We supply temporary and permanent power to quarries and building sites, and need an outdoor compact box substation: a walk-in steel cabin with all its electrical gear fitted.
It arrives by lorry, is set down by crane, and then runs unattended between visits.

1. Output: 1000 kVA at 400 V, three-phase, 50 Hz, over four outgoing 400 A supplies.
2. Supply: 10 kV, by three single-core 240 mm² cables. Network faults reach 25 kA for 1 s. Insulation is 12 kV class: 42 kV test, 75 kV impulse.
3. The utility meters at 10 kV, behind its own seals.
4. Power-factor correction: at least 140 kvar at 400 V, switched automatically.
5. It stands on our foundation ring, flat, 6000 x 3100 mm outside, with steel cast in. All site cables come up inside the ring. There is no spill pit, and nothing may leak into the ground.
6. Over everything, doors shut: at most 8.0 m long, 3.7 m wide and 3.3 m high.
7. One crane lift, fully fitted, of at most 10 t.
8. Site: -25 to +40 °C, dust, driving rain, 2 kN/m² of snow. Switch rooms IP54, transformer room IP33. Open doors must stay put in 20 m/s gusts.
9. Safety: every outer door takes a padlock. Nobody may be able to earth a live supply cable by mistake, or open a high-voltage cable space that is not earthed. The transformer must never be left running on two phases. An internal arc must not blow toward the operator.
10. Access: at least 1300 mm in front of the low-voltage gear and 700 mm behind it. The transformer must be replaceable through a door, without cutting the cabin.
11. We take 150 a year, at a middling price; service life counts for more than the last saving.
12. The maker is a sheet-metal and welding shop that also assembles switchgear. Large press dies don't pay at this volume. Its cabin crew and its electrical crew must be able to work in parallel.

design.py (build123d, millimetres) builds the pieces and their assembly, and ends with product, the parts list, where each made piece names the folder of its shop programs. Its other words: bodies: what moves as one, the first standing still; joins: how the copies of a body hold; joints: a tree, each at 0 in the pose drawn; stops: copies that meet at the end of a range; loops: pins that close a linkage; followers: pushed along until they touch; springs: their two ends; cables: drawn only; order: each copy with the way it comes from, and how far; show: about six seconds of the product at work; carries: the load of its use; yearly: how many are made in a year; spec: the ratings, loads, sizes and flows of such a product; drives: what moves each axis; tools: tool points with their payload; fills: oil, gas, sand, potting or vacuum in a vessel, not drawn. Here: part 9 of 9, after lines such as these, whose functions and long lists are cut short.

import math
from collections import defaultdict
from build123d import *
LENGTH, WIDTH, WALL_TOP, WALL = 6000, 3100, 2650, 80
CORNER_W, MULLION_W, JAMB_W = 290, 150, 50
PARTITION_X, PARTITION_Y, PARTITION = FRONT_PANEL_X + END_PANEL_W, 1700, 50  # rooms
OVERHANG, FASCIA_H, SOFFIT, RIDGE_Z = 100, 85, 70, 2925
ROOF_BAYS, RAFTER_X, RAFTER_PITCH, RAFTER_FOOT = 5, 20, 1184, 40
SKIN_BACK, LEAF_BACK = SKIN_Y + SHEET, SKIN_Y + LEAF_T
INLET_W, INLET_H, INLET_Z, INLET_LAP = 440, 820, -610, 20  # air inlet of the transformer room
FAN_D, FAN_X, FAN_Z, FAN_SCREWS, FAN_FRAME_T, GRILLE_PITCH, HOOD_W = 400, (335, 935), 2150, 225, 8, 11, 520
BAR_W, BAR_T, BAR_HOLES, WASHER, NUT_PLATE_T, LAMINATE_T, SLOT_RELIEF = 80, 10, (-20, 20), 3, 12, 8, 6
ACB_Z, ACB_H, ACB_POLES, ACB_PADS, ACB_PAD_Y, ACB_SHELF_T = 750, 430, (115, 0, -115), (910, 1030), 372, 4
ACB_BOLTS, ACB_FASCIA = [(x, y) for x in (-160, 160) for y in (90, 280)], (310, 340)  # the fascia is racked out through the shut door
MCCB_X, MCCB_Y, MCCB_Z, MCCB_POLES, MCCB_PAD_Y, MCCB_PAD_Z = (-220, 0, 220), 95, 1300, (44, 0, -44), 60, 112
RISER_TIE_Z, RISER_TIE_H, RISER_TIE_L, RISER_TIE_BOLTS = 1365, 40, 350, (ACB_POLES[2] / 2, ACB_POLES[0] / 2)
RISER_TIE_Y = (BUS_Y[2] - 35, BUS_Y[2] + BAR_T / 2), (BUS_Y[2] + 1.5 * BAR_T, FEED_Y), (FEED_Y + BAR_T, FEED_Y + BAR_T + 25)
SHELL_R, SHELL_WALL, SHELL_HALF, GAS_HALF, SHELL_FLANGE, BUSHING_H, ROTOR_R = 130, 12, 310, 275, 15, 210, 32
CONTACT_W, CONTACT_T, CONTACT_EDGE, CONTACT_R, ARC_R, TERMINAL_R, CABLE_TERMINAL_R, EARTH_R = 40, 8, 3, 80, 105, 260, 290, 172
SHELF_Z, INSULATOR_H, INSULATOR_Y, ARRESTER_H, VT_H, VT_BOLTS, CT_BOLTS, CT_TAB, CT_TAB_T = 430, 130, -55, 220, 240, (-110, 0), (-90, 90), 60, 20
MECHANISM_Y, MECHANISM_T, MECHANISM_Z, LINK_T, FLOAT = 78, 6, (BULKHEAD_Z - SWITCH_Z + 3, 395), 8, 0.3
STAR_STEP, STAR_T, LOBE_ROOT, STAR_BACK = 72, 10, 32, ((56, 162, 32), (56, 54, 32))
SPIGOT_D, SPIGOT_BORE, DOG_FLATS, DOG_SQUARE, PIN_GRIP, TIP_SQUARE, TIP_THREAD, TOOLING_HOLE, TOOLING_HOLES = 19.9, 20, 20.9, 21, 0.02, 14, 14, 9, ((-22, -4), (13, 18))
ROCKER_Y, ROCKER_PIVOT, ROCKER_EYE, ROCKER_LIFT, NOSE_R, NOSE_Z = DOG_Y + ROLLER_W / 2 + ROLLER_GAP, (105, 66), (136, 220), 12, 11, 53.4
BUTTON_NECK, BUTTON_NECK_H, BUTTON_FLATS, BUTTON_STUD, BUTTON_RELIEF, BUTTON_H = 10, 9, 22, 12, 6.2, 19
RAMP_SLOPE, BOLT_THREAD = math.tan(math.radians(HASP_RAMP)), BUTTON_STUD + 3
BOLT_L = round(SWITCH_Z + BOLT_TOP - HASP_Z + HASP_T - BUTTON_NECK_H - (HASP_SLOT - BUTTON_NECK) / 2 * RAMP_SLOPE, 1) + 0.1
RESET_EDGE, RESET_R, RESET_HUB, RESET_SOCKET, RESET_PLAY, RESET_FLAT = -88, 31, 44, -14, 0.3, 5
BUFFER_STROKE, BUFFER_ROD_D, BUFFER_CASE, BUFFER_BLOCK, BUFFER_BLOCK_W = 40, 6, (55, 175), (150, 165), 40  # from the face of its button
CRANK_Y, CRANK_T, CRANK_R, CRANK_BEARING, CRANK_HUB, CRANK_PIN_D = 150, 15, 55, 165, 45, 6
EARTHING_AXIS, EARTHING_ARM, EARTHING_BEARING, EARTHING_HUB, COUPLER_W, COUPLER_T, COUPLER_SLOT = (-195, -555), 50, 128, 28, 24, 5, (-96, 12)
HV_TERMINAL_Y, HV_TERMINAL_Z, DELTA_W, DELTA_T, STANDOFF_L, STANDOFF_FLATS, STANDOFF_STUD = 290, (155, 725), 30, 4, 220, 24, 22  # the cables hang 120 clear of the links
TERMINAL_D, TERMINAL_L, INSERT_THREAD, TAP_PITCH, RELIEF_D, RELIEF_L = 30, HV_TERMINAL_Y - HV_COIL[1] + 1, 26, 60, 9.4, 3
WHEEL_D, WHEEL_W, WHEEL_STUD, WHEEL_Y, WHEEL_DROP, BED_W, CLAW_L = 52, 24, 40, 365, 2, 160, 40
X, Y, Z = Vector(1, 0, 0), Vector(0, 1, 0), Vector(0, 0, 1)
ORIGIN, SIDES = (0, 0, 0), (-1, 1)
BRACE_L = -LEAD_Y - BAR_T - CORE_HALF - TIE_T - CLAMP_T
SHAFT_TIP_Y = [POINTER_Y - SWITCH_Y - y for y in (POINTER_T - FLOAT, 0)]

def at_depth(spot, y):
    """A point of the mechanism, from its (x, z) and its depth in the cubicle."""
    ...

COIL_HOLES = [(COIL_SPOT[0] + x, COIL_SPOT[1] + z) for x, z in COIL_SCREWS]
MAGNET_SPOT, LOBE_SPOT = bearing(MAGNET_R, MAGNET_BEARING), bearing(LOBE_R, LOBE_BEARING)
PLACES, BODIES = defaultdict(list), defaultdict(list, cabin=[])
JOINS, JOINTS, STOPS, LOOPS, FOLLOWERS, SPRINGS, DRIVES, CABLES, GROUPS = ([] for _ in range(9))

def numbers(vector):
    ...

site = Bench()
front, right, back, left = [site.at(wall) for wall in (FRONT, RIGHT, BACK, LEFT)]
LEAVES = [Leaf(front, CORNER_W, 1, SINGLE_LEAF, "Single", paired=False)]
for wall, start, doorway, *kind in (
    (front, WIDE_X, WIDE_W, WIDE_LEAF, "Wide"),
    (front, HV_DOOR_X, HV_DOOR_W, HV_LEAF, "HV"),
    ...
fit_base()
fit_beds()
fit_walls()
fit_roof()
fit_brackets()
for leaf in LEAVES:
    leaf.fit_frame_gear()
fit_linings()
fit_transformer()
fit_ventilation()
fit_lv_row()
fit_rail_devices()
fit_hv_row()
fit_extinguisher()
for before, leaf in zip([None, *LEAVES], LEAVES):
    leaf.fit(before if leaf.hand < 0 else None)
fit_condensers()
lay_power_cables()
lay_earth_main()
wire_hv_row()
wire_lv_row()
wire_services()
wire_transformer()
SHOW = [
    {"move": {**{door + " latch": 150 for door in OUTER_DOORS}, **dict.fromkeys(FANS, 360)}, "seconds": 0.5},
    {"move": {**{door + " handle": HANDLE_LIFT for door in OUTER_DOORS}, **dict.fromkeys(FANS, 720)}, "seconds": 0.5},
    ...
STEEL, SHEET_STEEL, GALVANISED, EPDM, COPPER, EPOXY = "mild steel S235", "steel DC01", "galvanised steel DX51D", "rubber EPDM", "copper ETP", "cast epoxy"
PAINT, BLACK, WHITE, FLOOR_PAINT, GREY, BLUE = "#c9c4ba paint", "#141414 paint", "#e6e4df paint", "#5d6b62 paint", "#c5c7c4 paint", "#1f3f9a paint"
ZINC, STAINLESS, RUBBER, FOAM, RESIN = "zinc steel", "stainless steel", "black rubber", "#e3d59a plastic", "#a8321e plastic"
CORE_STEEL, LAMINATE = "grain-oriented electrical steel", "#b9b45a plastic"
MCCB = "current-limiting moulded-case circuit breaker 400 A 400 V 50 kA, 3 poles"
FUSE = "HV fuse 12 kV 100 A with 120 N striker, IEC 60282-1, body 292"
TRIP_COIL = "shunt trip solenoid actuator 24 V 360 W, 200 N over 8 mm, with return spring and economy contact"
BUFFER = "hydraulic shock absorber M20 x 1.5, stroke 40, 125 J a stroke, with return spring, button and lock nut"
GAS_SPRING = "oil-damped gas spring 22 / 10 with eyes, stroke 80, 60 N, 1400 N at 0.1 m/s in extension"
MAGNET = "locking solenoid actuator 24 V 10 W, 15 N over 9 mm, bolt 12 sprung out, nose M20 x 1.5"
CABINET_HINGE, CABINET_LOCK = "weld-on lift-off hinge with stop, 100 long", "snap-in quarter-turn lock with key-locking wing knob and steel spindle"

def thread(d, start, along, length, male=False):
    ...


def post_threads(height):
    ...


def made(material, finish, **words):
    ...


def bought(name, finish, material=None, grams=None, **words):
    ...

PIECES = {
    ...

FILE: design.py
    "Pressure screw": bought("thrust screw M12x60 DIN 6332 with swivel pad 40 DIN 6311, thread lock", ZINC, "bolt steel 23MnB4", 110, threads=[thread(12, Z * 8, Z, 52, male=True)]),
    "Pressure bar": made(STEEL, BLUE),
    "Skid": made(STEEL, BLUE),
    "Skid wheel": bought("stud-type needle track roller 52 x 24, M20 x 1.5, sealed, thread lock", "steel", "bearing steel 100Cr6", 460, threads=[thread(20, ORIGIN, -Z, WHEEL_STUD, male=True)]),
    "Transformer bed": made(STEEL, FLOOR_PAINT),
    "Skid claw": made(STEEL, FLOOR_PAINT),
    "Skid bolt": bought("earthing bolt M12x65, 8.8, with captive serrated lock washer", ZINC, "bolt steel 23MnB4", 76, threads=[thread(12, ORIGIN, -Z, 62, male=True)]),
    "Coil block": made(EPOXY, RESIN),
    "LV winding": made("copper winding", "#8a4a2a plastic"),
    "Barrier tube": made("insulation winding", "#c9b36a plastic"),
    "HV winding": made("copper winding", "copper"),
    "HV coil casting": made(EPOXY, RESIN),
    "Coil terminal": made("brass C360", "brass", threads=[thread(12, ORIGIN, -Z, INSERT_THREAD)]),
    "Terminal standoff": made("brass C360", "brass", threads=[thread(12, -Z * 3, -Z, STANDOFF_STUD - 3, male=True), thread(12, Z * STANDOFF_L, -Z, INSERT_THREAD)]),
    "Tap link": made(COPPER, "tin"),
    "Short delta link": made(COPPER, "#b02a20 plastic"),
    "Long delta link": made(COPPER, "#b02a20 plastic"),
    "Short delta sleeve": bought("cold-shrink silicone rubber busbar sleeve 12 kV, wall 2.5, 700 long", "#b5432e plastic", "silicone", 150),
    "Long delta sleeve": bought("cold-shrink silicone rubber busbar sleeve 12 kV, wall 2.5, 1180 long", "#b5432e plastic", "silicone", 250),
    "Cable bracket": made(STEEL, BLUE),
    "L1 lead": made(COPPER, "copper"),
    "L2 lead": made(COPPER, "copper"),
    "L3 lead": made(COPPER, "copper"),
    "Star lead": made(COPPER, "copper"),
    "Lead brace": bought("post insulator 1 kV, M12 inserts", RESIN, "BMC", 500, threads=post_threads(BRACE_L)),
    "L1 link": made(COPPER, "copper"),
    "L2 link": made(COPPER, "copper"),
    "L3 link": made(COPPER, "copper"),
    "Star bar": made(COPPER, "copper"),
    "Neutral link": made(COPPER, "copper"),
    "Flexible connector": bought("flexible copper braid connector 80 x 10, 250 long, 1600 A, tinned", "#b8b8b4 paint", COPPER, 1500),
    "Link bushing plate": made("GPO-3 laminate", RESIN),
    "Link post": made(STEEL, PAINT),
    "Link support": made("GPO-3 laminate", RESIN),
    "Coil blower": bought("fan bar for dry transformers with three cross-flow fans, 230 V 120 W, 1200 m3/h", "aluminium", "aluminium 5052-H32", 11000),
    "Temperature controller": bought("dry transformer temperature controller, 230 V, three Pt100, fan and trip relays", BLUE, SHEET_STEEL, 1800),
    "Cable termination": bought("heat-shrink termination 12 kV with lug M12, 35 mm2", "#b5432e plastic", COPPER, 220),
    "Site termination": bought("slip-on termination 12 kV with lug M12, 240 mm2, and capacitive voltage sensor", "#b5432e plastic", COPPER, 650),
    "Cabinet hinge post": bought(CABINET_HINGE, GREY, STEEL, 180),
    "Cabinet hinge barrel": bought(CABINET_HINGE, GREY, STEEL, 100),
    "Cabinet lock body": bought(CABINET_LOCK, "black plastic", "PA6", 15),
    "Cabinet lock knob": bought(CABINET_LOCK, "chrome", "zinc", 85),
    "Cabinet lock tongue": bought(CABINET_LOCK, ZINC, STEEL, 20),
    "Door earth stud": bought("welded earth stud M6 x 16 with contact flange and nut", "steel", "cold-heading steel C10C", 10),
    "Panel meter": bought("three-phase panel meter 96 x 96, 400 V, 5 A, clip-in", "black plastic", "PC", 300),
    "Live indicator": bought("three-phase voltage detector 12 kV with release relay, 24 V, 96 x 96, clip-in", "black plastic", "PC", 250),
    "Energy meter": bought("energy meter 96 x 96, 100 V, 5 A, clip-in", "black plastic", "PC", 350),
    "Power factor controller": bought("power factor controller 144 x 144, four steps, 400 V, clip-in", "black plastic", "PC", 650),
    "HV rail": made(STEEL, FLOOR_PAINT),
    "HV end side": made(SHEET_STEEL, GREY),
    "HV left side": made(SHEET_STEEL, GREY),
    "HV right side": made(SHEET_STEEL, GREY),
    "HV floor": made(SHEET_STEEL, GREY),
    "Metering floor": made(SHEET_STEEL, GREY),
    "Cable gland": bought("snap-in strain-relief cable gland for a 60 hole, cable 30 to 38", "black plastic", "PA6", 90),
    "HV earth bar": made(COPPER, "tin"),
    "HV top": made(SHEET_STEEL, GREY),
    "Feeder top": made(SHEET_STEEL, GREY),
    "Busbar hatch": made(STEEL, GREY),
    "Incoming bulkhead": made(SHEET_STEEL, GREY),
    "Feeder bulkhead": made(SHEET_STEEL, GREY),
    "Metering bulkhead": made(SHEET_STEEL, GREY),
    "Switch deck": made(SHEET_STEEL, GREY),
    "Metering deck": made(SHEET_STEEL, GREY),
    "HV shelf": made(SHEET_STEEL, GREY),
    "Incoming shelf": made(SHEET_STEEL, GREY),
    "HV rear cover": made(SHEET_STEEL, GREY),
    "HV front cover": made(SHEET_STEEL, GREY),
    "Incoming front cover": made(SHEET_STEEL, GREY),
    "Metering cover": made(SHEET_STEEL, GREY),
    "Sealed cover": made(SHEET_STEEL, GREY),
    "Cable door": made(SHEET_STEEL, GREY),
    "Door rib": made("structural steel S355", GREY),
    "Hook bar": made("stainless steel 304", STAINLESS),
    "Hook shoe": made("stainless steel 304", STAINLESS),
    "Catch strip": made(STEEL, GREY),
    "Cable door seal": bought("self-adhesive lip seal strip, flame-retardant silicone, 3.1 m", RUBBER, "silicone", 50),
    "Cable door window": bought("laminated safety glass 160 x 240 x 6, bedded in elastic silicone", "clear", "glass", 575),
    "Cubicle heater": bought("anti-condensation heater 230 V 50 W, self-limiting PTC with thermal fuse", "aluminium", "aluminium 6063-T6", 600),
    "Upper switch shell": made(EPOXY, RESIN),
    "Lower switch shell": made(EPOXY, RESIN),
    "Bus contact": made(COPPER, "silver"),
    "Earth contact": made(COPPER, "silver"),
    "Earthing rod": made(COPPER, "copper"),
    "Braid ferrule": bought("crimp butt connector for 16 mm round conductors, tinned", "tin", COPPER, 75),
    "Cable contact": made(COPPER, "silver"),
    "Gas valve": bought("SF6 self-sealing coupling for a capillary, 0.4 bar", "brass", "brass CW617N", 100),
    "Gas gauge": bought("SF6 density gauge 72 x 72 with filling port and capillary, clip-in", "black plastic", "PC", 300),
    "Moving contact": made("copper CuCr1Zr", "silver"),
    "Switch rotor": made(EPOXY, RESIN),
    "Switch shaft": made("stainless steel 17-4PH", STAINLESS, threads=[thread(6, Y * SHAFT_TIP_Y[0], Y, TIP_THREAD)]),
    "Switch bush": bought("PTFE-lined plain bush 25 x 28 x 20", "bronze", "phosphor bronze", 20),
    "Shaft seal": bought("ORING 25x3", RUBBER),
    "Mechanism plate": made(STEEL, GREY, threads=[thread(d, at_depth(spot, MECHANISM_Y), Y, MECHANISM_T) for d, spots in ((6, COIL_HOLES), (20, [MAGNET_SPOT])) for spot in spots]),
    "Dog disc": made("alloy steel 42CrMo4", "blackened steel"),
    "Star cam": made("alloy steel 42CrMo4", "blackened steel", threads=[thread(10, at_depth(LOBE_SPOT, 0), Y, STAR_T)]),
    "Cam rocker": made("alloy steel 42CrMo4", "blackened steel", threads=[thread(10, (-ROCKER_PIVOT[0], 0, NOSE_Z - ROCKER_PIVOT[1]), Y, LINK_T)]),
    "Rocker post": made("structural steel S355", GREY),
    "Trip lever post": made("structural steel S355", GREY),
    "Switch spring anchor": made(STEEL, GREY),
    "Trip spring anchor": made(STEEL, GREY),
    "Switch spring": made("spring steel", "blackened steel"),
    "Operating hub": made("free-cutting steel 11SMnPb30", ZINC),
    "Hub peg": bought("spring pin ISO 8752 10 x 100", "blackened steel", "spring steel", 39),
    "Hub spring": made("spring steel", "blackened steel"),
    "Stop shaft": made("structural steel S355", ZINC),
    "Reset crank": made("structural steel S355", ZINC, threads=[thread(10, Z * RESET_R, Y, STAR_T)]),
    "Reset arm": made("structural steel S355", ZINC),
    "Position dial": made(STEEL, ZINC),
    "Operating lever": made("free-cutting steel 11SMnPb30", "#c0281e paint"),
    "Position pointer": made(STEEL, "#d9b21a paint"),
    "Interlock bolt": made("free-cutting steel 11SMnPb30", ZINC, threads=[thread(8, -Z * BOLT_L, Z, BOLT_THREAD)]),
    "Interlock button": made("free-cutting steel 11SMnPb30", ZINC, threads=[thread(8, Z * RELIEF_L, Z, BUTTON_STUD - RELIEF_L, male=True)]),
    "Interlock guide": made("structural steel S355", GREY),
    "Interlock spring": made("spring steel", "blackened steel"),
    "Door hasp": made("structural steel S355", GREY),
    "Hasp stirrup": made(STEEL, GREY),
    "Trip lever": made("alloy steel 42CrMo4", "blackened steel"),
    "Trip wedge": made("alloy steel 42CrMo4", "blackened steel"),
    "Trip spring": made("spring steel", "blackened steel"),
    "Trip buffer": bought(BUFFER, "blackened steel", "steel C45", 230, threads=[thread(20, Z * BUFFER_BLOCK[0], Z, BUFFER_CASE[1] - BUFFER_BLOCK[0], male=True)]),
    "Trip buffer rod": bought(BUFFER, "chrome", "steel C45", 40),
    "Buffer block": made("structural steel S355", GREY, threads=[thread(20, Z * BUFFER_BLOCK[0], Z, BUFFER_BLOCK[1] - BUFFER_BLOCK[0])]),
    "Reset damper barrel": bought(GAS_SPRING, BLACK, STEEL, 260),
    "Reset damper rod": bought(GAS_SPRING, "chrome", "steel C45", 110),
    "Reset damper post": made("structural steel S355", GREY),
    "Trip hook": made("alloy steel 42CrMo4", "blackened steel"),
    "Hook roller": bought("stud-type needle track roller 16 x 11, M6, sealed, thread lock", "steel", "bearing steel 100Cr6", 18, threads=[thread(6, ORIGIN, -Z, LINK_T, male=True)]),
    "Trip bush": bought("wrapped PTFE-lined bush ISO 3547 14 x 16 x 10", "bronze", "phosphor bronze", 4),
    "Trip shaft": made("free-cutting steel 11SMnPb30", ZINC),
    "Trip arm": made("GPO-3 laminate", RESIN),
    "Trip bracket": made(STEEL, ZINC),
    "Trip coil": bought(TRIP_COIL, "#b9a24a paint", STEEL, 620),
    "Trip plunger": bought(TRIP_COIL, "steel", STEEL, 50),
    "Blocking magnet": bought(MAGNET, "#b9a24a paint", STEEL, 450, threads=[thread(20, ORIGIN, -Z, MECHANISM_T, male=True)]),
    "Blocking bolt": bought(MAGNET, "steel", STEEL, 45),
    "Release button": bought("push button 22 mm, momentary, 24 V 2 A, snap-in", "#2f6fc0 plastic", "PA6", 35),
    "Supply socket": bought("panel socket 22 mm, 24 V 5 A, with break contact for the fixed supply, snap-in", "black plastic", "PA6", 35),
    "Earthing crank": made(STEEL, ZINC, threads=[thread(8, Z * CRANK_R, Y, CRANK_T)]),
    "Crank pin": bought("spring pin ISO 8752 6 x 45", "blackened steel", "spring steel", 6),
    "Earthing link": made(STEEL, ZINC),
    "Link pivot": bought("shoulder screw 10 x 5.5, M8 x 8, stainless, thread lock", STAINLESS, "stainless steel 304", 13, threads=[thread(8, ORIGIN, Z, LINK_T, male=True)]),
    "Earthing lever": made(STEEL, ZINC, threads=[thread(8, Z * EARTHING_ARM, Y, LINK_T)]),
    "Earthing shaft": made("structural steel S355", ZINC),
    "Earthing cradle": made(STEEL, GREY),
    "Earthing blade": made("copper CuCr1Zr", "silver"),
    "Blade screw": bought("hexagon bolt M6x16, 8.8, with captive conical washer, thread lock", ZINC, "bolt steel 23MnB4", 8, threads=[thread(6, ORIGIN, -Z, 14, male=True)]),
    "Braid screw": bought("hexagon bolt M6x12, 8.8, with captive washer 22, thread lock", ZINC, "bolt steel 23MnB4", 11, threads=[thread(6, ORIGIN, -Z, 10, male=True)]),
    "HV busbar": made(COPPER, "copper"),
    "HV fuse": bought(FUSE, "#6b3a26 plastic", "porcelain", 2800),
    "Fuse striker": bought(FUSE, "#c0281e paint", "brass C360", 25),
    "Fuse clip": made("beryllium copper", "silver"),
    "Fuse foot": made(COPPER, "silver"),
    "HV insulator": bought("indoor post insulator 12 kV with capacitive voltage divider, 130 high, M12 inserts", RESIN, EPOXY, 750, threads=post_threads(INSULATOR_H)),
    "Surge arrester": bought("metal-oxide surge arrester 17 kV 5 kA, M12 ends", "#7d8288 plastic", "silicone", 1400, threads=post_threads(ARRESTER_H)[:1]),
    "HV current transformer": bought("cast resin current transformer 12 kV, 75/5 A", RESIN, EPOXY, 16000, threads=[*(thread(12, (x, 0, 0), Z, 26) for x in CT_BOLTS), *(thread(12, (s * CT_TAB, CONTACT_T / 2, TERMINAL_R + SHELL_FLANGE), -Y, CT_TAB_T) for s in SIDES)]),
    "Voltage transformer": bought("cast resin voltage transformer 10 kV / 100 V, single pole, with fuse", RESIN, EPOXY, 20000, threads=[thread(12, (x, 0, 0), Z, 26) for x in VT_BOLTS]),
    "LV rail": made(STEEL, FLOOR_PAINT),
    "LV side": made(SHEET_STEEL, GREY),
    "LV inlet side": made(SHEET_STEEL, GREY),
    "LV end cover": made(SHEET_STEEL, GREY),
    "LV floor": made(SHEET_STEEL, GREY),
    "LV top": made(SHEET_STEEL, GREY),
    "Incomer top": made(SHEET_STEEL, GREY),
    "LV rear cover": made(SHEET_STEEL, GREY),
    "Feeder door": made(SHEET_STEEL, GREY),
    "Capacitor door": made(SHEET_STEEL, GREY),
    "Incomer door": made(SHEET_STEEL, GREY),
    "Breaker pan": made(STEEL, GREY),
    "Rail pan": made(STEEL, GREY),
    "Cleat rail": made(STEEL, GREY),
    "Main breaker shelf": made(STEEL, GREY),
    "Capacitor shelf": made(STEEL, GREY),
    "Bus beam": made(STEEL, GREY),
    "Bus clamp": made("GPO-3 laminate", "#d8d2c0 plastic"),
    "L1 busbar": made(COPPER, "copper"),
    "L2 busbar": made(COPPER, "copper"),
    "L3 busbar": made(COPPER, "copper"),
    "Neutral bar": made(COPPER, "copper"),
    "Earth bar": made(COPPER, "copper"),
    "Neutral dropper": made(COPPER, "copper"),
    "Neutral support": made("GPO-3 laminate", "#a8321e plastic"),
    "Dropper brace": made("GPO-3 laminate", "#a8321e plastic"),
    "Bus spacer": made("GPO-3 laminate", "#a8321e plastic"),
    "Front riser tie": made("G10 laminate", LAMINATE),
    "Middle riser tie": made("G10 laminate", LAMINATE),
    "Rear riser tie": made("G10 laminate", LAMINATE, threads=[thread(8, X * x, Y, RISER_TIE_Y[2][1] - RISER_TIE_Y[2][0]) for x in RISER_TIE_BOLTS]),
    "L1 feed riser": made(COPPER, "copper"),
    "L2 feed riser": made(COPPER, "copper"),
    "L3 feed riser": made(COPPER, "copper"),
    "L1 bus riser": made(COPPER, "copper"),
    "L2 bus riser": made(COPPER, "copper"),
    "L3 bus riser": made(COPPER, "copper"),
    "L1 dropper": made(COPPER, "copper"),
    "L2 dropper": made(COPPER, "copper"),
    "L3 dropper": made(COPPER, "copper"),
    "Main breaker": bought("air circuit breaker 2000 A 400 V 65 kA, 3 poles, in its cradle", "#4d5a66 plastic", "BMC", 78000, threads=[*(thread(12, (x, y, 0), Z, 26) for x, y in ACB_BOLTS), *(thread(10, (pole + x, ACB_PAD_Y, z - ACB_Z), -Z, 15) for pole in ACB_POLES for x in BAR_HOLES for z in ACB_PADS)]),
    "LV current transformer": bought("window current transformer 1500/5 A for a bar 80 x 10", "black plastic", "PC", 700, threads=[thread(6, (0, BAR_T + 2, 0), Y, 8)]),
    "Feeder breaker": bought(MCCB, "#8d979e plastic", "BMC", 5400, threads=[thread(10, (x, MCCB_PAD_Y, MCCB_PAD_Z), Y, 20) for x in MCCB_POLES]),
    "Breaker toggle": bought(MCCB, "#c0281e plastic", "PA6", 40),
    "Terminal shield": bought("push-on terminal shield for a 400 A moulded-case breaker, IP20", "#3a3d40 plastic", "PC V0", 110),
    "Capacitor": bought("three-phase power capacitor 50 kvar 450 V, can 136, stud M12", "aluminium", "aluminium 1050-H14", 5000, threads=[thread(12, ORIGIN, -Z, 20, male=True)]),
    "DIN rail": bought("top-hat rail 35 x 7.5, IEC 60715, 700 long", ZINC, GALVANISED, 230),
    "Short DIN rail": bought("top-hat rail 35 x 7.5, IEC 60715, 320 long", ZINC, GALVANISED, 105),
    "Contactor": bought("capacitor contactor 80 A 400 V, coil 230 V, DIN foot", "#d9d9d4 plastic", "PA6", 900),
    "Step breaker": bought("miniature circuit breaker 100 A 400 V 25 kA, 3 poles, DIN foot", "white plastic", "PA6", 620),
    "Service breaker": bought("miniature circuit breaker 16 A 230 V 25 kA, 2 poles, DIN foot", "white plastic", "PA6", 220),
    "Surge protector": bought("surge protective device 400 V 40 kA, 4 poles, fused, DIN foot", "white plastic", "PA6", 420),
    "Auxiliary fuse switch": bought("fuse switch 3 poles with 14 x 51 links 40 A 400 V 100 kA, DIN foot", "white plastic", "PA6", 480),
    "Trip battery": bought("DC UPS 230 V / 24 V 20 A with built-in sealed lead battery 5 Ah, fuse and alarm, DIN foot", "#8d979e plastic", "PC V0", 2900),
    "Hygrostat": bought("hygrostat and thermostat 230 V 5 A, DIN foot", "#d9d9d4 plastic", "PA6", 120),
    "Trip relay": bought("modular power relay, 2 poles 25 A at 24 V DC, coil 24 V DC 2 W with suppressor, DIN foot", "white plastic", "PA6", 130),
    "Phase relay": bought("three-phase voltage asymmetry relay 400/230 V, set to 10 % and 3 s, with its own 24 V DC supply, DIN foot", "white plastic", "PA6", 130),
    "Terminal strip": bought("terminal strip, 24 ways 4 mm2 with earth terminals, DIN foot", "#9a9c9a plastic", "PA6", 260),
    "Stop button": bought("emergency stop button 22 mm, latching, 230 V 6 A, snap-in", "#c0281e plastic", "PA6", 60),
}

product = {
    "name": "Outdoor box substation, 10/0.4 kV, 1000 kVA",
    "yearly": 150,
    "pieces": {name: words if "bought" in words else {"folder": name.lower().replace(" ", "_"), **words} for name, words in PIECES.items()},
    "bodies": dict(BODIES),
    "joins": JOINS,
    "joints": JOINTS,
    "stops": STOPS,
    "loops": LOOPS,
    "followers": FOLLOWERS,
    "springs": SPRINGS,
    "drives": DRIVES,
    # 10 kV, 58 A: site cables > incoming switch > bars and current transformers > feeder switch > fuses > three flexible 35 mm2 cables > HV coils, in delta.
    # 400 V, 1443 A: LV coils, in star > braids > links > main breaker > busbars > droppers > four 400 A breakers > site cables > neutral bar > neutral link > star bar.
    # 400 V, 4 x 57 A: breaker 5 > 25 mm2 wires > step breakers > contactors > three-core leads > capacitors.
    # 400/230 V, 3 x 10 A: feed risers and neutral > 40 A fuse switch > surge protector, phase relay and six 16 A service breakers, two to a phase > terminal strip > tray, and from there:
    #     1: four lamps, switched by their own sensors, and the HV row's terminal strip > hygrostat > two heaters, 1 A;
    #     2 and 3: a room cooler each, 4 A > the lead in its line set > outdoor unit with compressor and fan;
    #     4: temperature controller, 2.8 A > two bars of three coil blowers and two exhaust fans, which it starts at 100 C by a Pt100 in each LV coil;
    #     5: three smoke detectors, the meters, the power factor controller > four contactor coils, 2 A;
    #     6: the trip battery alone, 0.5 A.
    # Trip circuit, 24 V, 20 A from the battery, also with the station dead: stop button, transformer door switch, 150 C contact, smoke relays and phase relay > terminal strips
    #     > coil of the trip relay, 0.1 A; its two poles > trip coils of the main breaker and of the fused HV switch, which can't be cocked or closed while one of them calls.
    # 24 V, 20 mA: battery > HV terminal strip > live indicators; 0.4 A while the button is held: release relay of the incoming one > release button > blocking magnet; a portable supply in the socket can feed these too.
    # 100 V and 5 A: HV voltage and current transformers > energy meter; LV current transformers > terminal strip > meters;
    #     capacitive sensors in the three site terminations and in the three fuse insulators > live indicators.
    # Earth: left pad > 185 mm2 main > LV earth bar > main > HV earth bar > main > right pad; star point > LV earth bar > cabinet anchors;
    #     switch earth rods, fuse earthing blades, arresters and cable screens > a terminal each on the HV earth bar;
    #     cabinet doors > studs > front anchors; core > clamp > skid > 185 mm2 lead > right pad.
    "cables": CABLES,
    "order": GROUPS + site.steps,
    "show": SHOW,
    "fills": [{"in": f"Lower switch shell-{k}", "of": "gas", "litres": 22} for k in (1, 2)],
    "carries": [
        {"on": [f"Roof sheet-{k + 1}" for k in range(ROOF_BAYS)], "newtons": 51000},  # 2500 N/m2
        {"on": ["Left floor plate-1", "Middle floor plate-1"], "newtons": 3000},  # three people
    ],
    "spec": {
        "volts": 10000, "amps": 58, "hz": 50, "ka": 25, "bil_kv": 75, "watts_lost": 11500, "cooling": "AN/AF",
        "ip": "IP33",  # the ventilated transformer room; the switch rooms are sealed
        "grams": 8300000,  # an estimate, with the dry transformer and without site cables
        "size": [None, WIDTH + 2 * OVERHANG, RIDGE_Z],
        "flows": [{"of": "air", "in": LEAVES[-1].here.point((0, LEAF_BACK + 60, INLET_Z)), "out": right.point((PARTITION_Y + JAMB_W + FAN_X[0], -100, FAN_Z - HOOD_W / 4))}],
        "use": "outdoor", "celsius": [-25, 40], "hot": {"Cubicle heater-1": 85, "Cubicle heater-2": 85},
        "mates": [
            ["HV fuse-1", "HV fuse 292"], ["Fuse clip-1", "HV clips 292", numbers(PLACES["HV fuse"][0].position), [0, 0, 1]],
            ["Site termination-1", "lug M12"], ["L1 link-1", "bar end 80"], ["LV current transformer-1", "CT window 80"],
            ["DIN rail-1", "DIN rail"], ["Service breaker-1", "DIN foot"], ["Panel meter-1", "meter 96"], ["Feeder door-1", "cutout 96"],
        ],
        "swap": {"pull": [0, -1, 0], "grip": "HV fuse-1", "release": "feeder cable door", "live": False, "tools": False},
    },
}
